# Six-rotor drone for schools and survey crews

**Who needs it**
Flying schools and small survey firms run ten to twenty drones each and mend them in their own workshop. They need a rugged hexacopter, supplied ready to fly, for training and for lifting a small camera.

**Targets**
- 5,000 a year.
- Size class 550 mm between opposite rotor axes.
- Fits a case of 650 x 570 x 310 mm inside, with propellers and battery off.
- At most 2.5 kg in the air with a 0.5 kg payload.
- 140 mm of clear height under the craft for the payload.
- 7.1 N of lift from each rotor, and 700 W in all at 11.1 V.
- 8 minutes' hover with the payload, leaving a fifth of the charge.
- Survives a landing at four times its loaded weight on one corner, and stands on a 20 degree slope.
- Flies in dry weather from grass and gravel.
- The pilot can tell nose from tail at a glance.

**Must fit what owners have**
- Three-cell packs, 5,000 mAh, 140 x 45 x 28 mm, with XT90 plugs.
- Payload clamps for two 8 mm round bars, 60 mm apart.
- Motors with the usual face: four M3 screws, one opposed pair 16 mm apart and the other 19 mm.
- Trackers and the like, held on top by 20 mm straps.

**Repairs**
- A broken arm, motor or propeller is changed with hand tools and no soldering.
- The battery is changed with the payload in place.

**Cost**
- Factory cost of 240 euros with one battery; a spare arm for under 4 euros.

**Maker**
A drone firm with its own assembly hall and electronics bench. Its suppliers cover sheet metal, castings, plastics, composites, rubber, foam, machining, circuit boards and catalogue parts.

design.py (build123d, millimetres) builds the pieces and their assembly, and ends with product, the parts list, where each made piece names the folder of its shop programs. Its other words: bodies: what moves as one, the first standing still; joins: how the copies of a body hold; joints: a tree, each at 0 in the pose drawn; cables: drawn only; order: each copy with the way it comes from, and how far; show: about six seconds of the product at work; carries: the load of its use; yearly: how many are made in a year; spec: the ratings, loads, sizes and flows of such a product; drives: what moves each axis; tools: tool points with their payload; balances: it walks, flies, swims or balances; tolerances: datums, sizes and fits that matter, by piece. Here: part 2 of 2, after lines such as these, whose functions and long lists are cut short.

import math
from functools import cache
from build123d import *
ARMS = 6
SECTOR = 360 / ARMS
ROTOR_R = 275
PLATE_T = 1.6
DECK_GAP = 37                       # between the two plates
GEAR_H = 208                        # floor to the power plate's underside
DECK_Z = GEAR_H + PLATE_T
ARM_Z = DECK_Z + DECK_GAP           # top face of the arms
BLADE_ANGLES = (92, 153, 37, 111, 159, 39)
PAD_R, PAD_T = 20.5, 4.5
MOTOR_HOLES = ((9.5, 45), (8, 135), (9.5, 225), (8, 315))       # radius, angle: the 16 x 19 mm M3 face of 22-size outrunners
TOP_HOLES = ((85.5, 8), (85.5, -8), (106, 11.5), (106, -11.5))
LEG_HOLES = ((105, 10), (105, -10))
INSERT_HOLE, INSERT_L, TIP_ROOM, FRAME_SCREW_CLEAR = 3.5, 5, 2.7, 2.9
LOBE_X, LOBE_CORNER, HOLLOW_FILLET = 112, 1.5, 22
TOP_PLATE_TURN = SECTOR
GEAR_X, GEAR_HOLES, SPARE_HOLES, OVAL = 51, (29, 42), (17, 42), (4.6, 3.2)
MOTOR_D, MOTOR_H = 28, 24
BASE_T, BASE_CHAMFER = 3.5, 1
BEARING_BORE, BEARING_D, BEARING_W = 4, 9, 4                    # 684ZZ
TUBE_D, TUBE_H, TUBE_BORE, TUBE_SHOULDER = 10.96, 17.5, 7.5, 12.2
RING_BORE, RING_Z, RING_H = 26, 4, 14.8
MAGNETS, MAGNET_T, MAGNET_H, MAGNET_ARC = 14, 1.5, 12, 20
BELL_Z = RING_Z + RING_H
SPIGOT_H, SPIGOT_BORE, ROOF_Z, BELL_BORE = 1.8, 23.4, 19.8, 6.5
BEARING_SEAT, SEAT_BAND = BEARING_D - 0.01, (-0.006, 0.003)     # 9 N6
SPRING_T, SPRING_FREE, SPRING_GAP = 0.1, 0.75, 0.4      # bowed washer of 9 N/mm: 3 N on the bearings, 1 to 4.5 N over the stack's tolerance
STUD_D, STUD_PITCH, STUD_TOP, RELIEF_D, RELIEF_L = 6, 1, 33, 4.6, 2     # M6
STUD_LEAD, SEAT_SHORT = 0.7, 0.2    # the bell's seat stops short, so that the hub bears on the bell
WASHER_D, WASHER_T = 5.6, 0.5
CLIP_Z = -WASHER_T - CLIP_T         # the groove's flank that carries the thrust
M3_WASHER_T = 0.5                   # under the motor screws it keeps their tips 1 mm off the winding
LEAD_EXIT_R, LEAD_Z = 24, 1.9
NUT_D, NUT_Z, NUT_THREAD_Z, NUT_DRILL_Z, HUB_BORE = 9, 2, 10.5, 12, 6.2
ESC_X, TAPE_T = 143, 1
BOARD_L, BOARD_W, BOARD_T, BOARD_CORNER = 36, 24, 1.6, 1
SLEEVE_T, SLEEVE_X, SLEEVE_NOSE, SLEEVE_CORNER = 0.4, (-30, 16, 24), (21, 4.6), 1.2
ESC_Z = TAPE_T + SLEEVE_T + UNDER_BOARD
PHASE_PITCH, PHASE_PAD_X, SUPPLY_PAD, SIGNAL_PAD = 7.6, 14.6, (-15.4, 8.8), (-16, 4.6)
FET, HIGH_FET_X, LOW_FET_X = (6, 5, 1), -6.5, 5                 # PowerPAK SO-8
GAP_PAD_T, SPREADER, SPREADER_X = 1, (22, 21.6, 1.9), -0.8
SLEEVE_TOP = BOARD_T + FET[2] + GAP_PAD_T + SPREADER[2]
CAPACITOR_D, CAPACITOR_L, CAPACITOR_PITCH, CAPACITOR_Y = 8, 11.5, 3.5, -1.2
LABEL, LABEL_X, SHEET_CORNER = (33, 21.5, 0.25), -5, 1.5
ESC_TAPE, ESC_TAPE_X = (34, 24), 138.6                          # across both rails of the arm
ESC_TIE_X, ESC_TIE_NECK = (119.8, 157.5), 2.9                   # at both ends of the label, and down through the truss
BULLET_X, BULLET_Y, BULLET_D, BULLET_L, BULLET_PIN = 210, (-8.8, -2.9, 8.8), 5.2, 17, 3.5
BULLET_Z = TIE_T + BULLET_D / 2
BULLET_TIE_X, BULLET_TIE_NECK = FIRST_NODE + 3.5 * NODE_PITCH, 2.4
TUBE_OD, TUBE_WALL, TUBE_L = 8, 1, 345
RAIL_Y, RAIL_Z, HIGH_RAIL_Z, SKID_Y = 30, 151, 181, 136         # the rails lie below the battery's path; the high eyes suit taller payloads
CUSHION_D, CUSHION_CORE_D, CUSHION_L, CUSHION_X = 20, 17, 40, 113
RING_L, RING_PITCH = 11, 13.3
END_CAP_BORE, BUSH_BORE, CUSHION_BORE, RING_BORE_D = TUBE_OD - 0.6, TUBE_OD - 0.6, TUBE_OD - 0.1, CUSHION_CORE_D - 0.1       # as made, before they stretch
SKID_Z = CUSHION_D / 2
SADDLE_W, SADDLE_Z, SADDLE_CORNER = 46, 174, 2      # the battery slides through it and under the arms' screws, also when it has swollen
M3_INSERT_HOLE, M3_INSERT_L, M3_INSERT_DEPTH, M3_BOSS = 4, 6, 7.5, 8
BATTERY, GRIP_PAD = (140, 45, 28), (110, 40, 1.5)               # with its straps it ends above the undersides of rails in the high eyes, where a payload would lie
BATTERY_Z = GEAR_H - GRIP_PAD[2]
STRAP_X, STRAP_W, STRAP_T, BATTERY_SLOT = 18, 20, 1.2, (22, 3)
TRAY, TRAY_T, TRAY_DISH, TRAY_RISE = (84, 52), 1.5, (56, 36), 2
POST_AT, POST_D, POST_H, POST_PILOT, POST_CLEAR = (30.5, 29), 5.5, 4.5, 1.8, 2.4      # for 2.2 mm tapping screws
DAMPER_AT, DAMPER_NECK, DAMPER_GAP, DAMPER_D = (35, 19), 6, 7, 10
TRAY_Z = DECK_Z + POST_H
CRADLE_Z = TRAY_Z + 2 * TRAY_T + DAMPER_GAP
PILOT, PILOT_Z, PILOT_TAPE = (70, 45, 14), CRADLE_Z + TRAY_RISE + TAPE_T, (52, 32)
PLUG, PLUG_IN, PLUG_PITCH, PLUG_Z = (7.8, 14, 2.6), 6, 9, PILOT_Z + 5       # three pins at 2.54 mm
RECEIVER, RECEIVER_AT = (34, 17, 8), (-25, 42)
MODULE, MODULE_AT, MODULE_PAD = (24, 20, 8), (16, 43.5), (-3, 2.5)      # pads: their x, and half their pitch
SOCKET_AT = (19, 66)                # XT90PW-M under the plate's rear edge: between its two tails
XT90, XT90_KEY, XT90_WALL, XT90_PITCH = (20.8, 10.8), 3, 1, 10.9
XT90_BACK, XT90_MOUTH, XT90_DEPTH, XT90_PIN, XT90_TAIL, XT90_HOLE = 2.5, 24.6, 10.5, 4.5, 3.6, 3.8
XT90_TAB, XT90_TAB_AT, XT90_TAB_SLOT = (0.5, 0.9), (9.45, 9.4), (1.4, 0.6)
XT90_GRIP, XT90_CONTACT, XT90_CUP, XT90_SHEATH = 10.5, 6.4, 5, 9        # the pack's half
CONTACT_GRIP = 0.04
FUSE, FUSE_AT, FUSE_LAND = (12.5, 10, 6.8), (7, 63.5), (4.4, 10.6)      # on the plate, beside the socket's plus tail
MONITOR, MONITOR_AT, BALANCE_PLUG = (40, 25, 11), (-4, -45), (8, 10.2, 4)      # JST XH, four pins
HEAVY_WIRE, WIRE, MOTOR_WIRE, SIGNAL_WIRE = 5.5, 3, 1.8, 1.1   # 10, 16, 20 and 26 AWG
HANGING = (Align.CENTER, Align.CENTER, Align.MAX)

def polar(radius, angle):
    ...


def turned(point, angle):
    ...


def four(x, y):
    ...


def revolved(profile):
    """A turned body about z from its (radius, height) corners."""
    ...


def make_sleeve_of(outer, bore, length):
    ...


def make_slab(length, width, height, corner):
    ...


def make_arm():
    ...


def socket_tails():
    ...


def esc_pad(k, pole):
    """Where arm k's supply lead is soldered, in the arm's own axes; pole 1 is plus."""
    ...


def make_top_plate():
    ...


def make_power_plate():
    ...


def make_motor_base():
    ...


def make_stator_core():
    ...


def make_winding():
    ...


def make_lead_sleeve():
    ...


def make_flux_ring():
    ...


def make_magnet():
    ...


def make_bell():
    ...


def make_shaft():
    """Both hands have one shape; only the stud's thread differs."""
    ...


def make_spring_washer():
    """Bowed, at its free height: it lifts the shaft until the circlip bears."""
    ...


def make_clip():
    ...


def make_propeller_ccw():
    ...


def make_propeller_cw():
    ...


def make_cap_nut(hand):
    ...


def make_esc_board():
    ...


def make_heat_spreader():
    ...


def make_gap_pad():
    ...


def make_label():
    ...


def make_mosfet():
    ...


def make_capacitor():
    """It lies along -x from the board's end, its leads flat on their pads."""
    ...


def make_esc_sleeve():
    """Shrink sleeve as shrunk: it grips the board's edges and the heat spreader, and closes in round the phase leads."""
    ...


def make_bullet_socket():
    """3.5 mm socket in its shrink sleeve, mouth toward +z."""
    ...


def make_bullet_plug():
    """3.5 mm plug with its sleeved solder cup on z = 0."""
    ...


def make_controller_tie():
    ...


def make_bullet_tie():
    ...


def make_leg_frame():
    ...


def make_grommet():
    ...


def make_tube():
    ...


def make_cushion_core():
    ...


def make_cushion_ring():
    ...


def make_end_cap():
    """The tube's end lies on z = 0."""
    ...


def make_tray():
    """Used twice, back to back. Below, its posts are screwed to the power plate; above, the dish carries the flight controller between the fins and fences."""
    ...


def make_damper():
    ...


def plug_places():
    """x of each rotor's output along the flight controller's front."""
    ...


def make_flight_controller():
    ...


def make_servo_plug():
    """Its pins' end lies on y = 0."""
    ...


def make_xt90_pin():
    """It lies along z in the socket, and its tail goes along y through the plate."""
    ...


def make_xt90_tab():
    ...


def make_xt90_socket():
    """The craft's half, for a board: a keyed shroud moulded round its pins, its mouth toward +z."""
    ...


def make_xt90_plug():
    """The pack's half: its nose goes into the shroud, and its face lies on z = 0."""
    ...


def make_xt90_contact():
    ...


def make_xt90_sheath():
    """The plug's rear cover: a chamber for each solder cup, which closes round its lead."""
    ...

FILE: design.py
def make_cell_monitor():
    with BuildPart() as monitor:
        add(make_slab(*MONITOR, 1.5))
        with Locations((-MONITOR[0] / 2, 0, MONITOR[2] / 2)):
            Box(*BALANCE_PLUG[:2], BALANCE_PLUG[2] - CONTACT_GRIP, mode=Mode.SUBTRACT)
    return monitor.part


def make_battery():
    with BuildPart() as battery:
        Box(*BATTERY, align=HANGING)
        fillet(battery.edges().filter_by(Axis.X), 2)
    return battery.part


def make_strap():
    """Round the battery and, through two slots, over the power plate."""
    over = DECK_Z - BATTERY_Z
    height = BATTERY[2] + over
    with BuildPart() as strap:
        with BuildSketch(Plane.YZ):
            with Locations((0, over - height / 2)):
                RectangleRounded(BATTERY[1] + 2 * STRAP_T, height + 2 * STRAP_T, 0.8 + STRAP_T)
                RectangleRounded(BATTERY[1], height, 0.8, mode=Mode.SUBTRACT)
        extrude(amount=STRAP_W / 2, both=True)
    return strap.part


def make_tapping_screw(d, length, head, height):
    with BuildPart() as screw:
        add(revolved([(0, -length), (0.1 * d, -length), (d / 2, 0.8 * d - length), (d / 2, 0), (head / 2, 0), (head / 2, 0.55 * height), (head / 3, height), (0, height)]))
        with BuildSketch(Plane.XY.offset(height)):
            with PolarLocations(0, 2, angular_range=180):
                Rectangle(d, d / 4)
        extrude(amount=-height / 2, mode=Mode.SUBTRACT)
    return screw.part


def make_cap_screw(d, length, head, key):
    with BuildPart() as screw:
        add(revolved([(0, -length), (0.38 * d, -length), (d / 2, 0.12 * d - length), (d / 2, 0), (head / 2, 0), (head / 2, 0.9 * d), (head / 2 - 0.08 * d, d), (0, d)]))
        with BuildSketch(Plane.XY.offset(d)):
            RegularPolygon(key / 2, 6, major_radius=False)
        extrude(amount=-0.55 * d, mode=Mode.SUBTRACT)
    return screw.part


def make_insert(d, length):
    with BuildPart() as insert:
        Cylinder((d + 1) / 2, length, align=HANGING)
        Hole(d / 2)
    return insert.part


# ================================================================ places
EACH = range(ARMS)
CW, CCW = EACH[0::2], EACH[1::2]
WHITE, RED = EACH[:4], EACH[4:]
SIDES = (1, -1)
FLIP, ALONG_X = Rot(180, 0, 0), Rot(0, 90, 0)
UPRIGHT = Plane.YZ.location
ARM_AT = [Rot(0, 0, k * SECTOR) * Pos(0, 0, ARM_Z) for k in EACH]
MOTOR_AT = [at * Pos(ROTOR_R, 0, 0) for at in ARM_AT]
ROTOR_AT = [at * Rot(0, 0, BLADE_ANGLES[k] - k * SECTOR) for k, at in enumerate(MOTOR_AT)]
PROP_AT = [at * Pos(0, 0, MOTOR_H) for at in ROTOR_AT]
ESC_AT = [at * Pos(ESC_X, 0, ESC_Z) for at in ARM_AT]
BEARING_Z = (0, TUBE_H - BEARING_W)
PHASES = (-PHASE_PITCH, 0, PHASE_PITCH)
LEG_SCREWS = [(side * GEAR_X, way * y) for side in SIDES for y in GEAR_HOLES for way in SIDES]
SKID_ENDS = [Pos(0, y * SKID_Y, SKID_Z) * Rot(0, 90 * x, 0) for y in SIDES for x in SIDES]
RAIL_ENDS = [Pos(0, y * RAIL_Y, RAIL_Z) * Rot(0, 90 * x, 0) for y in SIDES for x in SIDES]
SOCKET_Z, MONITOR_Z = GEAR_H - XT90[1] / 2, GEAR_H - TAPE_T - MONITOR[2] / 2
XT90_AT = Plane((*SOCKET_AT, SOCKET_Z), x_dir=(0, -1, 0), z_dir=(-1, 0, 0)).location        # its mouth faces the battery's lead end
PLUG_AT = XT90_AT * Pos(0, 0, XT90_MOUTH)
BALANCE_X = MONITOR_AT[0] - MONITOR[0] / 2
TAPE = (20, 14, TAPE_T, 1)

if __name__ == "__main__":
    arm, base, core, winding, lead_sleeve = make_arm(), make_motor_base(), make_stator_core(), make_winding(), make_lead_sleeve()
    outer_ring, inner_ring = make_sleeve_of(BEARING_D, 5.9, BEARING_W), make_sleeve_of(5.6, BEARING_BORE, BEARING_W)
    bell, flux_ring, magnet, shaft = make_bell(), make_flux_ring(), make_magnet(), make_shaft()
    washer, spring_washer, clip = make_sleeve_of(WASHER_D, BEARING_BORE + 0.1, WASHER_T), make_spring_washer(), make_clip()
    propeller_cw, propeller_ccw, nut_left, nut_right = make_propeller_cw(), make_propeller_ccw(), make_cap_nut("left"), make_cap_nut("right")
    board, mosfet, capacitor, gap_pad, spreader = make_esc_board(), make_mosfet(), make_capacitor(), make_gap_pad(), make_heat_spreader()
    sleeve, label, tape, socket, plug = make_esc_sleeve(), make_label(), make_slab(*TAPE), make_bullet_socket(), make_bullet_plug()
    esc_tape, esc_tie, bullet_tie = make_slab(*ESC_TAPE, TAPE_T, 1), make_controller_tie(), make_bullet_tie()
    leg, grommet, tube, end_cap, strap = make_leg_frame(), make_grommet(), make_tube(), make_end_cap(), make_strap()
    cushion_core, cushion_ring, tray, damper, servo_plug = make_cushion_core(), make_cushion_ring(), make_tray(), make_damper(), make_servo_plug()
    frame_screw, m3_screw, tray_screw = make_cap_screw(2.5, 6, 4.5, 2), make_cap_screw(3, 8, 5.5, 2.5), make_tapping_screw(2.2, 6.5, 4.2, 1.8)
    arm_insert, gear_insert, m3_washer = make_insert(2.5, INSERT_L), make_insert(3, M3_INSERT_L), make_sleeve_of(7, 3.2, M3_WASHER_T)
    assembly = Compound(children=[
        Pos(0, 0, GEAR_H) * make_power_plate(),  # Power plate-1
        Pos(0, 0, ARM_Z) * Rot(0, 0, TOP_PLATE_TURN) * make_top_plate(),  # Top plate-1
        *[ARM_AT[k] * arm for k in WHITE],  # White arm
        *[ARM_AT[k] * arm for k in RED],  # Red arm
        *[at * Pos(*hole) * arm_insert for at in ARM_AT for hole in TOP_HOLES],  # Top insert
        *[at * Pos(*hole, -DECK_GAP) * FLIP * arm_insert for at in ARM_AT for hole in LEG_HOLES],  # Leg insert
        *[at * Pos(*hole, PLATE_T) * frame_screw for at in ARM_AT for hole in TOP_HOLES],  # Top screw
        *[at * Pos(*hole, -DECK_GAP - PLATE_T) * FLIP * frame_screw for at in ARM_AT for hole in LEG_HOLES],  # Leg screw
        *[at * base for at in MOTOR_AT],  # Motor base
        *[at * Pos(*polar(*hole), -PAD_T) * FLIP * m3_washer for at in MOTOR_AT for hole in MOTOR_HOLES],  # Motor washer
        *[at * Pos(*polar(*hole), -PAD_T - M3_WASHER_T) * FLIP * m3_screw for at in MOTOR_AT for hole in MOTOR_HOLES],  # Motor screw
        *[at * core for at in MOTOR_AT],  # Stator core
        *[at * winding for at in MOTOR_AT],  # Stator winding
        *[at * lead_sleeve for at in MOTOR_AT],  # Stator lead sleeve
        *[at * Pos(0, 0, z) * outer_ring for at in MOTOR_AT for z in BEARING_Z],  # Bearing outer ring
        *[at * Pos(0, 0, z) * inner_ring for at in ROTOR_AT for z in BEARING_Z],  # Bearing inner ring
        *[ROTOR_AT[k] * shaft for k in CW],  # Left hand shaft
        *[ROTOR_AT[k] * shaft for k in CCW],  # Right hand shaft
        *[ROTOR_AT[k] * bell for k in CW],  # Silver bell
        *[ROTOR_AT[k] * bell for k in CCW],  # Black bell
        *[at * Pos(0, 0, RING_Z) * flux_ring for at in ROTOR_AT],  # Flux ring
        *[at * Rot(0, 0, 360 * n / MAGNETS - MAGNET_ARC / 2) * Pos(0, 0, BELL_Z - SPIGOT_H - MAGNET_H) * magnet for at in ROTOR_AT for n in range(MAGNETS)],  # Magnet
        *[at * Pos(0, 0, -WASHER_T) * washer for at in ROTOR_AT],  # Shaft washer
        *[at * Pos(0, 0, TUBE_H + (SPRING_GAP - SPRING_FREE) / 2) * spring_washer for at in ROTOR_AT],  # Spring washer
        *[at * Pos(0, 0, CLIP_Z) * clip for at in ROTOR_AT],  # Circlip
        *[PROP_AT[k] * propeller_cw for k in CW],  # Clockwise propeller
        *[PROP_AT[k] * propeller_ccw for k in CCW],  # Anticlockwise propeller
        *[PROP_AT[k] * nut_left for k in CW],  # Black cap nut
        *[PROP_AT[k] * nut_right for k in CCW],  # Silver cap nut
        *[at * board for at in ESC_AT],  # Controller board
        *[at * Pos(HIGH_FET_X, y, BOARD_T) * mosfet for at in ESC_AT for y in PHASES],  # High side MOSFET
        *[at * Pos(LOW_FET_X, y, BOARD_T) * Rot(0, 0, 90) * mosfet for at in ESC_AT for y in PHASES],  # Low side MOSFET
        *[at * Pos(-BOARD_L / 2, CAPACITOR_Y, BOARD_T) * capacitor for at in ESC_AT],  # Bulk capacitor
        *[at * Pos(SPREADER_X, 0, BOARD_T + FET[2]) * gap_pad for at in ESC_AT],  # Thermal pad
        *[at * Pos(SPREADER_X, 0, SLEEVE_TOP - SPREADER[2]) * spreader for at in ESC_AT],  # Heat spreader
        *[at * sleeve for at in ESC_AT],  # Shrink sleeve
        *[at * Pos(LABEL_X, 0, SLEEVE_TOP + SLEEVE_T) * label for at in ESC_AT],  # Label plate
        *[at * Pos(ESC_TAPE_X, 0) * esc_tape for at in ARM_AT],  # Controller tape
        *[at * Pos(x, 0) * esc_tie for at in ARM_AT for x in ESC_TIE_X],  # Controller tie
        *[at * Pos(BULLET_X, y, BULLET_Z) * ALONG_X * socket for at in ARM_AT for y in BULLET_Y],  # Bullet socket
        *[at * Pos(BULLET_X + BULLET_L, y, BULLET_Z) * ALONG_X * plug for at in ARM_AT for y in BULLET_Y],  # Bullet plug
        ARM_AT[0] * Pos(BULLET_TIE_X, 0) * bullet_tie,  # Cable tie-1
        *[at * Pos(BULLET_TIE_X, 0) * bullet_tie for at in ARM_AT[1:]],  # Lead tie
        *[Pos(side * GEAR_X, 0, 0) * UPRIGHT * leg for side in SIDES],  # Leg frame
        *[Pos(x, y, GEAR_H) * gear_insert for x, y in LEG_SCREWS],  # Gear insert
        *[Pos(x, y, DECK_Z) * m3_washer for x, y in LEG_SCREWS],  # Gear washer
        *[Pos(x, y, DECK_Z + M3_WASHER_T) * m3_screw for x, y in LEG_SCREWS],  # Gear screw
        *[Pos(x, y, RAIL_Z) * ALONG_X * grommet for x, y in four(GEAR_X, RAIL_Y)],  # Grommet
        *[Pos(x, y, SKID_Z) * ALONG_X * grommet for x, y in four(GEAR_X, SKID_Y)],  # Skid bush
        *[Pos(-TUBE_L / 2, side * RAIL_Y, RAIL_Z) * ALONG_X * tube for side in SIDES],  # Payload rail
        *[Pos(-TUBE_L / 2, side * SKID_Y, SKID_Z) * ALONG_X * tube for side in SIDES],  # Skid
        *[at * Pos(0, 0, CUSHION_X) * cushion_core for at in SKID_ENDS],  # Cushion core
        *[at * Pos(0, 0, CUSHION_X + CUSHION_L - RING_L - n * RING_PITCH) * cushion_ring for at in SKID_ENDS for n in range(3)],  # Cushion ring
        *[at * Pos(0, 0, TUBE_L / 2) * end_cap for at in SKID_ENDS + RAIL_ENDS],  # End cap
        Pos(0, 0, BATTERY_Z) * make_slab(*GRIP_PAD, 3),  # Battery pad-1
        Pos(0, 0, BATTERY_Z) * make_battery(),  # Battery-1
        *[Pos(side * STRAP_X, 0, BATTERY_Z) * strap for side in SIDES],  # Battery strap
        Pos(0, 0, TRAY_Z) * tray,  # Damper tray-1
        *[Pos(x, y, GEAR_H) * FLIP * tray_screw for x, y in four(*POST_AT)],  # Tray screw
        Pos(0, 0, CRADLE_Z) * FLIP * tray,  # Damper tray-2
        *[Pos(x, y, TRAY_Z + TRAY_T + DAMPER_GAP / 2) * damper for x, y in four(*DAMPER_AT)],  # Damper
        Pos(0, 0, PILOT_Z - TAPE_T) * make_slab(*PILOT_TAPE, TAPE_T, 3),  # Flight controller tape-1
        Pos(0, 0, PILOT_Z) * make_flight_controller(),  # Flight controller-1
        *[Pos(x, PLUG_IN - PILOT[1] / 2, PLUG_Z) * servo_plug for x in plug_places()],  # Signal plug
        *[Pos(side * 2.5 * PLUG_PITCH, PILOT[1] / 2 - PLUG_IN, PLUG_Z) * Rot(0, 0, 180) * servo_plug for side in SIDES],  # Signal plug
        Pos(*RECEIVER_AT, DECK_Z + TAPE_T) * make_slab(*RECEIVER, 1.5),  # Receiver-1
        Pos(*MODULE_AT, DECK_Z + TAPE_T) * make_slab(*MODULE, 1.5),  # Power module-1
        *[Pos(*at) * tape for at in ((*RECEIVER_AT, DECK_Z), (*MODULE_AT, DECK_Z), (*MONITOR_AT, GEAR_H - TAPE_T))],  # Mounting tape
        Pos(*MONITOR_AT, MONITOR_Z - MONITOR[2] / 2) * make_cell_monitor(),  # Cell monitor-1
        Pos(BALANCE_X, MONITOR_AT[1], MONITOR_Z - BALANCE_PLUG[2] / 2) * make_slab(*BALANCE_PLUG, 0.3),  # Balance plug-1
        Pos(*FUSE_AT, DECK_Z) * make_slab(*FUSE, 1),  # Fuse-1
        XT90_AT * make_xt90_socket(),  # Battery socket-1
        *[XT90_AT * Pos(side * XT90_PITCH / 2, 0) * make_xt90_pin() for side in SIDES],  # Battery socket pin
        *[XT90_AT * Pos(side * XT90_TAB_AT[0], XT90[1] / 2, XT90_TAB_AT[1]) * make_xt90_tab() for side in SIDES],  # Battery socket tab
        PLUG_AT * make_xt90_plug(),  # Battery plug-1
        *[PLUG_AT * Pos(side * XT90_PITCH / 2, 0) * make_xt90_contact() for side in SIDES],  # Battery plug contact
        PLUG_AT * Pos(0, 0, XT90_GRIP) * make_xt90_sheath(),  # Battery plug sheath-1
    ])


# ================================================================ wiring
def run_of(corners, radius, at=Location()):
    """Points and directions of a cable that follows the corners, each of them rounded by the radius."""
    corners = [Vector(*corner) for corner in corners]
    ways = [(b - a).normalized() for a, b in zip(corners, corners[1:])]
    run = [(corners[0], ways[0])]
    for corner, before, after in zip(corners[1:], ways, ways[1:]):
        back = radius * math.tan(math.radians(before.get_angle(after)) / 2)
        for spot, way in ((corner - before * back, before), (corner + after * back, after)):
            if (spot - run[-1][0]).dot(way) > 0.3:
                run.append((spot, way))
    if (corners[-1] - run[-1][0]).dot(ways[-1]) > 0.3:
        run.append((corners[-1], ways[-1]))
    return [((at * Pos(spot)).position, (at * Pos(spot + way)).position - (at * Pos(spot)).position) for spot, way in run]


def cable(d, colour, run):
    return {"d": d, "finish": f"{colour} rubber", "through": [["frame", [round(v, 2) for v in spot], [round(v, 3) for v in way]] for spot, way in run]}


def supply_leads(k):
    """From the controller over the top plate's lobe, down through one window and out to the pads."""
    top, over, floor = ESC_Z + BOARD_T + WIRE / 2, PLATE_T + 5, WIRE / 2 - DECK_GAP
    for pole, colour, turn, drop in ((1, "#e8321e", (78, -10), (51, -28)), (-1, "black", (80, 8), (50.5, -15.5))):
        y = -pole * SUPPLY_PAD[1]
        corners = [(ESC_X + SUPPLY_PAD[0], y, top), (LOBE_X - 4, y, top), (*turn, over), (*drop, over), (*drop, floor + 8), (*esc_pad(k, pole), floor)]
        yield cable(WIRE, colour, run_of(corners, 11, ARM_AT[k]))


def phase_leads(k):
    """Phases A, B and C go to the motor's red, black and yellow. On clockwise rotors A crosses over B to black, and B goes to red: that reverses the motor."""
    top, (red, black, yellow) = ESC_Z + BOARD_T + WIRE / 2, BULLET_Y
    ways = ((black, top + 1.4), (red, top - 2.4), (yellow, top - 1)) if k in CW else [(bullet, top - 1) for bullet in BULLET_Y]
    for y, (bullet, middle) in zip(PHASES, ways):
        corners = [(ESC_X + PHASE_PAD_X, y, top), (ESC_X + SLEEVE_X[2] + 4, y, top), (184, (y + bullet) * 0.4, middle), (196, bullet * 0.9, middle - 1),
                   (BULLET_X - 4, bullet, BULLET_Z), (BULLET_X, bullet, BULLET_Z)]
        yield cable(WIRE, "#5a82e6", run_of(corners, 14, ARM_AT[k]))


def motor_leads(k):
    """Inward along the truss; the spare length folds through it, and comes up again to the plugs"""
    start, lie, under, fold, end = ROTOR_R - LEAD_EXIT_R, 1.1, -10.2, 237.6, BULLET_X + BULLET_L + 4.5
    for n, (colour, turn, y) in enumerate((("#e8321e", 175, -5.2), ("black", 188, 3.2), ("#f0b428", 175, 5.2))):
        exit_y, lane = (n - 1) * (MOTOR_WIRE + 0.1), 0.9 + n * (MOTOR_WIRE + 0.1)
        corners = [(start, exit_y, LEAD_Z), (start - 3, exit_y, LEAD_Z), (fold + 2, lane, LEAD_Z + 0.2), (BULLET_X + 6, lane, LEAD_Z + 0.2), (BULLET_X - 6, lane, lie), (turn + 10, y, lie), (turn, y, lie), (turn, y, under),
                   (turn + 10, y, under), (fold - 12, BULLET_Y[n], under), (fold, BULLET_Y[n], under), (fold, BULLET_Y[n], BULLET_Z), (end, BULLET_Y[n], BULLET_Z)]
        yield cable(MOTOR_WIRE, colour, run_of(corners, 5.6, ARM_AT[k]))


def half_twist(start, end, beside, steps=6):
    """Points and directions of a core that winds round a straight to its other side."""
    way = (end - start).normalized()
    for t in (n / steps for n in range(1, steps)):
        arm, rate = beside.rotate(Axis((0, 0, 0), way), 180 * t * t * (3 - 2 * t)), 6 * math.pi * t * (1 - t) / (end - start).length
        yield start + (end - start) * t + arm, (way + way.cross(arm) * rate).normalized()


def ribbon(run, twist=None):
    """Ground, 5 V and signal side by side. twist: the point of the run that ends the straight on which they turn over."""
    for n, colour in zip((-1, 0, 1), ("black", "#e8321e", "white")):
        wires, before = [], run[0][1]
        side = Vector(0, 0, 1).cross(before)
        for point, (spot, way) in enumerate(run):
            side, level, before = side - (before + way) * (side.dot(way) / (1 + before.dot(way))), Vector(0, 0, 1).cross(way), way
            if level.length > 0.3:
                side = level.normalized() * math.copysign(1, level.dot(side))
            if point == twist:
                wires += half_twist(run[point - 1][0], spot, side * (n * SIGNAL_WIRE))
                side = -side
            wires.append((spot + side * (n * SIGNAL_WIRE), way))
        yield cable(SIGNAL_WIRE, colour, wires)


def signal_lead(k):
    """From the controller's underside to the flight controller's front. It shares the supply leads' window, so that all three are connected with the deck open"""
    x, over, under, front = plug_places()[k], PLATE_T + 1, -2, -PILOT[1] / 2 - PLUG[1] + PLUG_IN
    start = SIGNAL_PAD[1], ESC_Z - SIGNAL_WIRE / 2
    own = [(ESC_X + SIGNAL_PAD[0], *start), (LOBE_X + 2, *start), (100, 1, over), (79, 0, over), (54, -20, over), (44, -25, under), (40, -28, under)]
    corners = [(*turned(corner, k * SECTOR), ARM_Z + corner[2]) for corner in own]
    if k in OVER_THE_TOP:
        corners += [(*spot, ARM_Z + under) for spot in (*OVER_THE_TOP[k], (x, front + 8), (x, front - 7))] + [(x, front - 7, PLUG_Z)]
    else:
        corners += [(x, front - 12, PLUG_Z + 4), (x, front - 5, PLUG_Z)]
    run = run_of([*corners, (x, front, PLUG_Z)], 4.6)
    # Every output has ground on its left pin: the leads that come from the front turn over on their way down to it
    descent = max(range(len(run))[-5:], key=lambda n: run[n - 1][0].Z - run[n][0].Z)
    return ribbon(run, None if k in OVER_THE_TOP else descent)


OVER_THE_TOP = {1: ((42, 6), (13.5, -12)), 2: ((12, 42), (4.5, 15)), 3: ((-31, 30), (-4.5, 0)), 4: ((-42, -10), (-28, -8))}      # these cross the flight controller


def battery_leads():
    """From the pack's end round the leg frame into its plug's sheath."""
    start, level, end = -BATTERY[0] / 2, BATTERY_Z - BATTERY[2] / 3, SOCKET_AT[0] - XT90_MOUTH - XT90_GRIP - XT90_CUP
    bend = 3 * HEAVY_WIRE
    for n, (colour, (_, y)) in enumerate(zip(("#e8321e", "black"), socket_tails()[::-1])):
        out, far = BATTERY[1] / 2 - (n + 1) * (HEAVY_WIRE + 1), start - bend - 1 - n * (HEAVY_WIRE + 1)
        yield cable(HEAVY_WIRE, colour, run_of([(start, out, level), (far, out, level), (far, y, SOCKET_Z), (end, y, SOCKET_Z)], bend))


def balance_leads():
    """A core from each end of each cell, round the other side of the leg frame to the cell monitor."""
    start, end = -BATTERY[0] / 2, BALANCE_X - BALANCE_PLUG[0] / 2
    for n, colour in enumerate(("black", "#5a82e6", "#f0b428", "#e8321e")):
        lane, y = n * (SIGNAL_WIRE + 0.3), MONITOR_AT[1] + (1.5 - n) * 2.5
        corners = [(start, lane - 18), (start - 6 - lane, lane - 18), (start - 6 - lane, -62 - lane), (-42 + lane / 2, -62 - lane), (-39 + lane, y), (end, y)]
        yield cable(SIGNAL_WIRE, colour, run_of([(*corner, MONITOR_Z) for corner in corners], 4))


def avionics_leads():
    """Receiver and power module to the flight controller's back, and the power module's own supply from its pads."""
    back, top = PILOT[1] / 2 + PLUG[1] - PLUG_IN, DECK_Z + TAPE_T + RECEIVER[2]
    for side, (_, y) in zip(SIDES, (MODULE_AT, RECEIVER_AT)):
        x = side * 2.5 * PLUG_PITCH
        yield from ribbon(run_of([(x, back, PLUG_Z), (x, y, PLUG_Z), (x, y, top)], 6))
    for side, colour in zip(SIDES, ("#e8321e", "black")):
        y, level = MODULE_AT[1] + side * MODULE_PAD[1], top - 2
        yield cable(MOTOR_WIRE, colour, run_of([(MODULE_AT[0] - MODULE[0] / 2, y, level), (MODULE_PAD[0], y, level), (MODULE_PAD[0], y, DECK_Z)], 5.6))


def named(piece, first, count=1):
    return [f"{piece}-{n + 1}" for n in range(first * count, (first + 1) * count)]


def of_rotor(k):
    """The copies of arm k, by their role."""
    hand = k % 2
    parts = {role: named(role, k, count) for role, count in (
        ("Top insert", 4), ("Leg insert", 2), ("Top screw", 4), ("Leg screw", 2), ("Motor washer", 4), ("Motor screw", 4), ("Bearing outer ring", 2), ("Bearing inner ring", 2), ("Magnet", MAGNETS),
        ("High side MOSFET", 3), ("Low side MOSFET", 3), ("Controller tie", 2), ("Bullet socket", 3), ("Bullet plug", 3))}
    parts |= {role: named(role, k)[0] for role in (
        "Motor base", "Stator core", "Stator winding", "Stator lead sleeve", "Flux ring", "Shaft washer", "Spring washer", "Circlip", "Controller board", "Bulk capacitor", "Thermal pad",
        "Heat spreader", "Shrink sleeve", "Label plate", "Controller tape")}
    parts |= {role: named(names[hand], k // 2)[0] for role, names in (
        ("shaft", ("Left hand shaft", "Right hand shaft")), ("bell", ("Silver bell", "Black bell")),
        ("propeller", ("Clockwise propeller", "Anticlockwise propeller")), ("nut", ("Black cap nut", "Silver cap nut")))}
    return parts | {"arm": f"White arm-{k + 1}" if k in WHITE else f"Red arm-{k + 1 - len(WHITE)}", "bullet tie": f"Lead tie-{k}" if k else "Cable tie-1"}


ROTORS = [of_rotor(k) for k in EACH]
UP, DOWN, RIGHT, LEFT, FRONT, BACK = [0, 0, 1], [0, 0, -1], [1, 0, 0], [-1, 0, 0], [0, -1, 0], [0, 1, 0]


def outward(angle, length=1):
    return [*polar(length, angle), 0]


def put(copies, way=None, travel=30, **how):
    return {"put": [copies] if isinstance(copies, str) else list(copies), **({"from": way, "travel": travel} if way else {}), **how}


def arm_joins(p):
    yield from ([insert, p["arm"], "press"] for insert in p["Top insert"] + p["Leg insert"])
    yield from ([ring, p["Motor base"], "press"] for ring in p["Bearing outer ring"])
    yield from ([ring, p["shaft"], "press"] for ring in p["Bearing inner ring"])
    yield from ([magnet, p["Flux ring"], "glue"] for magnet in p["Magnet"])
    yield from ([part, p["Controller board"], "solder"] for part in p["High side MOSFET"] + p["Low side MOSFET"] + [p["Bulk capacitor"]])
    yield from ([fet, p["Thermal pad"], "glue"] for fet in p["High side MOSFET"] + p["Low side MOSFET"])
    yield from ([plug, socket, "press"] for plug, socket in zip(p["Bullet plug"], p["Bullet socket"]))
    yield from ([tie, held, "tie"] for tie in p["Controller tie"] for held in (p["Shrink sleeve"], p["arm"]))
    yield from ([p["bullet tie"], held, "tie"] for held in (*p["Bullet socket"], p["arm"]))
    yield from ([p[a], p[b], how] for a, b, how in (
        ("Stator core", "Motor base", "glue"), ("bell", "shaft", "press"), ("Flux ring", "bell", "glue"), ("Circlip", "shaft", "snap"), ("nut", "propeller", "press"),
        ("Heat spreader", "Thermal pad", "glue"), ("Shrink sleeve", "Controller board", "clamp"), ("Label plate", "Shrink sleeve", "glue"),
        ("Controller tape", "Shrink sleeve", "glue"), ("Controller tape", "arm", "glue")))


def arm_groups(k):
    p, angle = ROTORS[k], k * SECTOR
    lower, upper = zip(p["Bearing outer ring"], p["Bearing inner ring"])
    screws = [put(screw, path=[[0, 0, -9], outward(angle + math.copysign(90, polar(*hole)[1]), 30)])
              for role in ("Motor washer", "Motor screw") for screw, hole in zip(p[role], MOTOR_HOLES)]
    return [
        {"group": f"bell {k + 1}", "steps": [put(p["bell"]), put(p["shaft"], DOWN, 40), put(p["Flux ring"], DOWN), put(p["Magnet"], DOWN), put(p["Spring washer"], DOWN)]},
        # No force goes through the balls: each bearing is pressed in by its outer ring, and the shaft slides through the inner rings.
        # The lower bearing comes last, under a tube punch, with the base held by its four threads.
        {"group": f"motor {k + 1}", "steps": [
            put(p["Motor base"]), put(upper, UP), put([p["Stator core"], p["Stator winding"], p["Stator lead sleeve"]], UP),
            put(f"@bell {k + 1}", UP, 40), put(lower, DOWN), put(p["Shaft washer"], DOWN), put(p["Circlip"], outward(BLADE_ANGLES[k] + 180))]},
        {"group": f"arm {k + 1}", "steps": [put(p["arm"]), put(p["Top insert"], UP), put(p["Leg insert"], DOWN), put(f"@motor {k + 1}", UP), *screws]},
        {"group": f"controller {k + 1}", "steps": [
            put(p["Controller board"]), put(p["High side MOSFET"] + p["Low side MOSFET"] + [p["Bulk capacitor"]], UP), put(p["Thermal pad"], UP), put(p["Heat spreader"], UP),
            put(p["Shrink sleeve"], outward(angle), 70), put(p["Label plate"], UP)]},
        {"group": f"propeller {k + 1}", "steps": [put(p["propeller"]), put(p["nut"], UP)]}]


LEGS, RAILS, SKIDS, STRAPS = named("Leg frame", 0, 2), named("Payload rail", 0, 2), named("Skid", 0, 2), named("Battery strap", 0, 2)
GROMMETS, BUSHES, CORES, CAPS, TAPES = named("Grommet", 0, 4), named("Skid bush", 0, 4), named("Cushion core", 0, 4), named("End cap", 0, 8), named("Mounting tape", 0, 3)
PINS, TABS, CONTACTS = named("Battery socket pin", 0, 2), named("Battery socket tab", 0, 2), named("Battery plug contact", 0, 2)
EYES = [LEGS[x < 0] for x, y in four(GEAR_X, RAIL_Y)]
GEAR_JOINS = [
    *([insert, LEGS[n // 4], "press"] for n, insert in enumerate(named("Gear insert", 0, 8))),
    *([ring, eye, "snap"] for rings in (GROMMETS, BUSHES) for ring, eye in zip(rings, EYES)),
    *([ring, tubes[n // 2], "press"] for rings, tubes in ((GROMMETS, RAILS), (BUSHES, SKIDS)) for n, ring in enumerate(rings)),
    *([core, SKIDS[n // 2], "glue"] for n, core in enumerate(CORES)),
    *([ring, CORES[n // 3], "glue"] for n, ring in enumerate(named("Cushion ring", 0, 12))),
    *([cap, (SKIDS + RAILS)[n // 2], "press"] for n, cap in enumerate(CAPS))]
AVIONICS_JOINS = [
    *([tape, part, "glue"] for tape, unit in zip(TAPES, ("Receiver-1", "Power module-1", "Cell monitor-1")) for part in ("Power plate-1", unit)),
    *(["Flight controller tape-1", part, "glue"] for part in ("Damper tray-2", "Flight controller-1")),
    *([damper, tray, "snap"] for damper in named("Damper", 0, 4) for tray in named("Damper tray", 0, 2)),
    *([plug, "Flight controller-1", "press"] for plug in named("Signal plug", 0, 8)), ["Balance plug-1", "Cell monitor-1", "press"],
    *([part, "Power plate-1", "solder"] for part in (*PINS, *TABS, "Fuse-1")),
    *([pin, contact, "press"] for pin, contact in zip(PINS, CONTACTS)),
    ["Battery pad-1", "Power plate-1", "glue"], *([strap, held, "tie"] for strap in STRAPS for held in ("Battery-1", "Power plate-1"))]

ORDER = [
    *(group for k in EACH for group in arm_groups(k)),
    *({"group": f"leg {n + 1}", "steps": [put(leg), put(named("Gear insert", n, 4), UP), put([g for rings in (GROMMETS, BUSHES) for g, eye in zip(rings, EYES) if eye == leg], RIGHT)]}
      for n, leg in enumerate(LEGS)),
    *({"group": f"cushion {n + 1}", "steps": [put(core), *(put(ring, (RIGHT, LEFT)[n % 2], 50) for ring in named("Cushion ring", n, 3)[::-1])]} for n, core in enumerate(CORES)),
    # Rails and skids are pushed through their grommets wet with soapy water, and are gripped once it has dried.
    {"group": "gear", "steps": [
        put("@leg 1"), put(RAILS, RIGHT, TUBE_L), put("@leg 2", LEFT, TUBE_L / 2), put(SKIDS, RIGHT, TUBE_L), *(put(f"@cushion {n + 1}", (RIGHT, LEFT)[n % 2], 80) for n in range(4)),
        put(CAPS[0::2], RIGHT), put(CAPS[1::2], LEFT)]},
    {"group": "cradle", "steps": [put("Damper tray-1"), put(named("Damper", 0, 4), UP), put("Damper tray-2", UP), put("Flight controller tape-1", UP), put("Flight controller-1", UP)]},
    put("Power plate-1"), put("Fuse-1", UP), put(["Battery socket-1", *PINS, *TABS], DOWN), put("Battery pad-1", DOWN), put(STRAPS, in_place="threaded"),
    put(TAPES[:2], UP), put(["Receiver-1", "Power module-1"], UP), put(TAPES[2], DOWN), put("Cell monitor-1", DOWN),
    put("@cradle", UP, 50), put(named("Tray screw", 0, 4), DOWN, 12), put(named("Signal plug", 3, 2), BACK, 12),
    # The arms come before the gear, and the gear before the top plate: a straight driver reaches every screw.
    *(step for k, p in enumerate(ROTORS) for step in (put(f"@arm {k + 1}", UP, 80), put(p["Leg screw"], DOWN, 12))),
    put("@gear", DOWN, 60), put(named("Gear washer", 0, 8), UP), put(named("Gear screw", 0, 8), UP),
    # With the deck open, each controller is laid loose on its tape's liner, its supply leads are soldered to their pads and its signal plug is seated.
    *(step for k, p in enumerate(ROTORS) for step in (put(p["Controller tape"], UP), put(f"@controller {k + 1}", UP), put(f"Signal plug-{k + 1}", FRONT, 12))),
    # Each controller (25 x 10) is passed up through its window (50 x 16) as the top plate comes down; then it is stuck and tied. The plate comes off the same way, with no iron.
    put("Top plate-1", UP), put(named("Top screw", 0, 4 * ARMS), UP),
    *(step for k, p in enumerate(ROTORS) for step in (
        put(p["Controller tie"], in_place="tied"), put(p["Bullet socket"], UP), put(p["Bullet plug"], outward(k * SECTOR), 12), put(p["bullet tie"], in_place="tied"))),
    *(put(f"@propeller {k + 1}", UP) for k in EACH),
    # The battery slides in on the saddles, under the arms' screws, and its straps draw it up against the pad.
    put("Battery-1", path=[[0, 0, SADDLE_Z + BATTERY[2] - BATTERY_Z], [-BATTERY[0], 0, 0]]), put("Balance plug-1", LEFT, 8), put(["Battery plug-1", *CONTACTS, "Battery plug sheath-1"], LEFT, XT90_DEPTH + 1)]


def made(folder, material, finish, **more):
    return {"folder": folder, "material": material, "finish": finish, **more}


def bought(name, material, finish, grams, **more):
    return {"bought": name, "material": material, "finish": finish, "grams": grams, **more}


def thread(male, d, pitch, start, end, at=(0, 0)):
    return {"male": male, "d": d, "pitch": pitch, "from": [*at, start], "to": [*at, end]}


STUD = {hand: [thread(True, STUD_D, STUD_PITCH, MOTOR_H - SEAT_SHORT + RELIEF_L, STUD_TOP) | {"hand": hand}] for hand in ("left", "right")}      # M6 x 1 LH on the clockwise rotors
NUT = {hand: [thread(False, STUD_D, STUD_PITCH, NUT_Z, NUT_THREAD_Z) | {"hand": hand}] for hand in STUD}
GROMMET = f"rubber grommet, bore {BUSH_BORE:g} for 8 mm tube, in a 10.5 mm hole 12 long"
TUBE = "pultruded glass-fibre tube 8 x 6, 345 long, 40 GPa, 600 MPa"
SOCKET, PACK_PLUG = "XT90PW-M board connector, male, 90 A", "XT90H connector with sheath, female, 90 A"
STATOR = "wound stator 2212, 12 slots, 920 rpm/V, 11.1 V 15 A"
TURNS = 360 * 3

product = {
    "name": "F550 hexacopter with tall landing gear",
    "yearly": 5000,
    "pieces": {
        "Power plate": made("power_plate", "FR4", "#26262b plastic"),
        "Top plate": made("top_plate", "FR4", "#26262b plastic"),
        "White arm": made("arm", "PA6-GF30", "#e6e3e3 plastic"),
        "Red arm": made("arm", "PA6-GF30", "#b5222e plastic"),
        "Top insert": {"bought": "INSERT M2.5x5"},
        "Leg insert": {"bought": "INSERT M2.5x5"},
        "Top screw": {"bought": "ISO4762 M2.5x6", "finish": "stainless steel"},
        "Leg screw": {"bought": "ISO4762 M2.5x6", "finish": "stainless steel"},
        "Motor base": made("motor_base", "aluminium 6061-T6", "#1a1a1c anodised aluminium", threads=[thread(False, 3, 0.5, 0, BASE_T, polar(*hole)) for hole in MOTOR_HOLES]),
        "Motor washer": {"bought": "ISO7089 M3", "finish": "stainless steel"},
        "Motor screw": {"bought": "ISO4762 M3x8", "finish": "stainless steel"},
        "Stator core": bought(STATOR, "electrical steel M270-35A", "steel", 14),
        "Stator winding": bought(STATOR, "copper", "copper", 8),
        "Stator lead sleeve": bought(STATOR, "PVC", "black plastic", 2),
        "Bearing outer ring": {"bought": "BEARING 684"},
        "Bearing inner ring": {"bought": "BEARING 684"},
        "Left hand shaft": made("shaft_left", "stainless steel 420", "steel", threads=STUD["left"]),
        "Right hand shaft": made("shaft_right", "stainless steel 420", "steel", threads=STUD["right"]),
        "Silver bell": made("bell", "aluminium 6061-T6", "aluminium"),
        "Black bell": made("bell", "aluminium 6061-T6", "#1a1a1c anodised aluminium"),
        "Flux ring": made("flux_ring", "mild steel S235", "black paint"),
        "Magnet": bought("neodymium arc magnet N45SH 12 x 4.4 x 1.5", "neodymium", "nickel", 0.55),
        "Shaft washer": bought("brass shim washer 4.1 x 5.6 x 0.5", "brass C260", "brass", 0.05),
        "Spring washer": bought("bowed spring washer 4.1 x 5.6 x 0.1, free height 0.75", "stainless spring steel 301", "steel", 0.01, flexible=True),
        "Circlip": {"bought": "DIN6799 3.2"},
        "Clockwise propeller": made("propeller_cw", "PA6-GF30", "#efe7ea plastic"),
        "Anticlockwise propeller": made("propeller_ccw", "PA6-GF30", "#efe7ea plastic"),
        "Black cap nut": made("cap_nut_left", "aluminium 6061-T6", "#1a1a1c anodised aluminium", threads=NUT["left"]),
        "Silver cap nut": made("cap_nut_right", "aluminium 6061-T6", "aluminium", threads=NUT["right"]),
        "Controller board": made("controller_board", "FR4", "green plastic"),
        "High side MOSFET": bought("P-channel MOSFET Si7141DP 20 V 60 A, PowerPAK SO-8", "epoxy", "black plastic", 0.1),
        "Low side MOSFET": bought("N-channel MOSFET Si7336ADP 30 V 30 A, PowerPAK SO-8", "epoxy", "black plastic", 0.1),
        "Bulk capacitor": bought("polymer electrolytic capacitor 470 uF 25 V, 16 milliohm, 4.6 A ripple, 8 x 11.5", "aluminium", "black plastic", 1),
        "Thermal pad": bought("adhesive thermal gap pad 1 mm, 3 W/mK", "silicone", "grey rubber", 1),
        "Heat spreader": made("heat_spreader", "aluminium 5052-H32", "aluminium"),
        "Shrink sleeve": bought("heat-shrink sleeve 40 mm flat, 54 long", "PVC", "#242226 plastic", 1.7, flexible=True),
        "Label plate": made("label_plate", "PET", "#8c2a38 plastic", flexible=True),
        "Controller tape": bought("double-sided foam tape pad 34 x 24 x 1", "foam", "black foam", 0.3),
        "Controller tie": bought("cable tie 2.5 x 150", "PA6", "#242226 plastic", 0.3, flexible=True),
        "Bullet socket": bought("3.5 mm bullet connector socket 40 A, sleeved", "brass C360", "black plastic", 0.8),
        "Bullet plug": bought("3.5 mm bullet connector plug 40 A, sleeved", "brass C360", "black plastic", 0.6),
        "Cable tie": bought("cable tie 2.5 x 100", "PA6", "white plastic", 0.2, flexible=True),
        "Lead tie": bought("cable tie 2.5 x 100", "PA6", "black plastic", 0.2, flexible=True),
        "Leg frame": made("leg_frame", "PA6-GF30", "#1e1e20 plastic"),
        "Gear insert": {"bought": "INSERT M3x6"},
        "Gear washer": {"bought": "ISO7089 M3"},
        "Gear screw": {"bought": "ISO4762 M3x8", "finish": "blackened steel"},
        "Grommet": bought(GROMMET, "rubber EPDM", "black rubber", 0.8),
        "Skid bush": bought(GROMMET, "rubber EPDM", "black rubber", 0.8),
        "Payload rail": bought(TUBE, "glass-fibre epoxy", "#121214 plastic", 14.5),
        "Skid": bought(TUBE, "glass-fibre epoxy", "#121214 plastic", 14.5),
        "Cushion core": made("cushion_core", "foam", "#d8a81e foam"),
        "Cushion ring": made("cushion_ring", "foam", "#222222 foam"),
        "End cap": made("end_cap", "rubber EPDM", "black rubber"),
        "Battery pad": bought("self-adhesive non-slip battery pad 110 x 40 x 1.5", "silicone", "black rubber", 7.5),
        "Battery": bought("lithium polymer battery 3S 11.1 V 5000 mAh 35C, 140 x 45 x 28", "plastic", "#20242c plastic", 390),
        "Battery strap": bought("hook-and-loop strap 20 x 250", "fabric", "black fabric", 4, flexible=True),
        "Damper tray": made("damper_tray", "ABS", "black plastic"),
        "Tray screw": {"bought": "TAPPING 2.2x6.5", "finish": "blackened steel"},
        "Damper": bought("rubber vibration damper ball 10 x 7", "silicone", "black rubber", 0.7),
        "Flight controller tape": bought("double-sided foam tape pad 52 x 32 x 1", "foam", "black foam", 0.6),
        "Flight controller": bought("flight controller 5 V 2 W with gyroscopes, accelerometers and barometer", "ABS", "#2a2a2e plastic", 32),
        "Signal plug": bought("servo plug, 3 pins at 2.54 mm", "PBT-GF30", "black plastic", 0.4),
        "Receiver": bought("2.4 GHz radio receiver, 6 channels, 5 V 0.2 W", "ABS", "black plastic", 7),
        "Power module": bought("power module for 11.1 V with pack voltage sensing and 5.3 V 3 A regulator", "FR4", "black plastic", 12),
        "Mounting tape": bought("double-sided foam tape pad 20 x 14 x 1", "foam", "black foam", 0.1),
        "Cell monitor": bought("cell voltage monitor with buzzer, 1 to 8 cells, 40 x 25 x 11", "FR4", "black plastic", 9),
        "Balance plug": bought("JST XH plug, 4 pins at 2.5 mm", "PA6", "white plastic", 0.3),
        "Fuse": bought("surface-mount fuse 100 A 75 V, 12.5 x 10 x 6.8", "PBT-GF30", "black plastic", 2.5),
        "Battery socket": bought(SOCKET, "PA6", "#e8b830 plastic", 4),
        "Battery socket pin": bought(SOCKET, "brass C360", "brass", 3.2),
        "Battery socket tab": bought(SOCKET, "brass C260", "brass", 0.01),
        "Battery plug": bought(PACK_PLUG, "PA6", "#e8b830 plastic", 2.8),
        "Battery plug contact": bought(PACK_PLUG, "brass C360", "brass", 2.5),
        "Battery plug sheath": bought(PACK_PLUG, "PA6", "#3a3a3e plastic", 1.2),
    },
    "bodies": {"frame": ["Power plate-1"], **{f"rotor {k + 1}": [*p["Bearing inner ring"], *p["Magnet"], *(p[role] for role in (
        "shaft", "bell", "Flux ring", "Shaft washer", "Spring washer", "Circlip", "propeller", "nut"))] for k, p in enumerate(ROTORS)}},
    # Machine screws are set with removable thread locker; the propellers tighten as they run. Each bell is balanced to G6.3 with putty under its roof once its magnets are in.
    "joins": [*(join for p in ROTORS for join in arm_joins(p)), *GEAR_JOINS, *AVIONICS_JOINS],
    "tolerances": {
        "Motor base": {"features": [{"at": [0, 0, z + BEARING_W / 2], "d": BEARING_SEAT, "size": list(SEAT_BAND)} for z in BEARING_Z]},
        **{bell: {"features": [{"at": [0, 0, (ROOF_Z + MOTOR_H) / 2], "d": BELL_BORE, "size": "H6"}]} for bell in ("Silver bell", "Black bell")}},
    "joints": [{"name": f"rotor {k + 1}", "type": "hinge", "on": "frame", "moves": f"rotor {k + 1}", "at": [*polar(ROTOR_R, k * SECTOR), ARM_Z], "axis": UP} for k in EACH],
    # 920 rpm/V gives 0.0104 N m per A: 10.5 A steady, 15 A peak. The 9.4 inch propeller gives 7.1 N at 7,800 rpm, for 0.10 N m and 10.2 V; it hovers at 4,900 rpm.
    "drives": [{"joint": f"rotor {k + 1}", "by": [p["Stator core"], p["Flux ring"]], "rated": 0.105, "peak": 0.15, "speed": 7800 * 6, "brake": False} for k, p in enumerate(ROTORS)],
    "tools": [{"on": "Payload rail-2", "at": [0, 0, RAIL_Z - TUBE_OD / 2], "payload_kg": 0.5}],
    "balances": True,
    # 11.1 V, 63 A, 90 A peak: battery (175 A), 10 AWG, XT90 (90 A; the hard stop: there is no switch), 100 A fuse and the power plate's planes, 16 AWG to each controller.
    # Motors 1 to 6 (10.5 A, 15 A peak): each on its own 30 A controller, by three blue 16 AWG leads, 3.5 mm bullets and its own 20 AWG leads; two are crossed on 1, 3 and 5.
    # No brakes or encoders: back-EMF is read on the idle phase. A controller that loses it (a stalled rotor) opens its bridge within 0.1 s; at 100 C on its thermistor it throttles back.
    # 5.3 V, 3 A: power module, fed from the fused side, to the flight controller, with the pack's voltage; on from there to the receiver, whose lead brings the sticks back.
    # 5 V, 0.1 A: each controller's own regulator, for its microcontroller. Outputs 1 to 6 reach them by three-core leads; disarming stops the pulses and the motors.
    # Cells: a flight pack has no cut-out of its own. The monitor on its balance lead sounds at 3.5 V a cell, and the flight controller lands after 10 s under 3.3.
    # The controllers do not arm under 3 V a cell, and never stop a running motor for low voltage. The power plate's solder joints are sealed with lacquer.
    "cables": [*(lead for k in EACH for leads in (supply_leads, phase_leads, motor_leads, signal_lead) for lead in leads(k)), *battery_leads(), *balance_leads(), *avionics_leads()],
    "order": ORDER,     # leads are soldered before their sleeves are shrunk, and the propellers are spun on by hand
    "show": [{"move": {f"rotor {k + 1}": (-1 if k in CW else 1) * TURNS * share(k) for k in EACH}, "seconds": seconds, "steady": True} for seconds, share in (
        (1.5, lambda k: 1 / 3), (2.5, lambda k: 2), (2, lambda k: 4 if k in CW else 3))],
    "carries": [{"on": RAILS, "newtons": 5}],
    "spec": {
        "grams": 1750,      # estimate: 478 frame, 324 motors, 72 propellers, 150 controllers, 230 gear, 100 avionics, 400 battery
        "volts": 11.1, "watts": 700,
        "loads": [{"on": p["Motor base"], "newtons": 7.1, "way": UP} for p in ROTORS]},
}
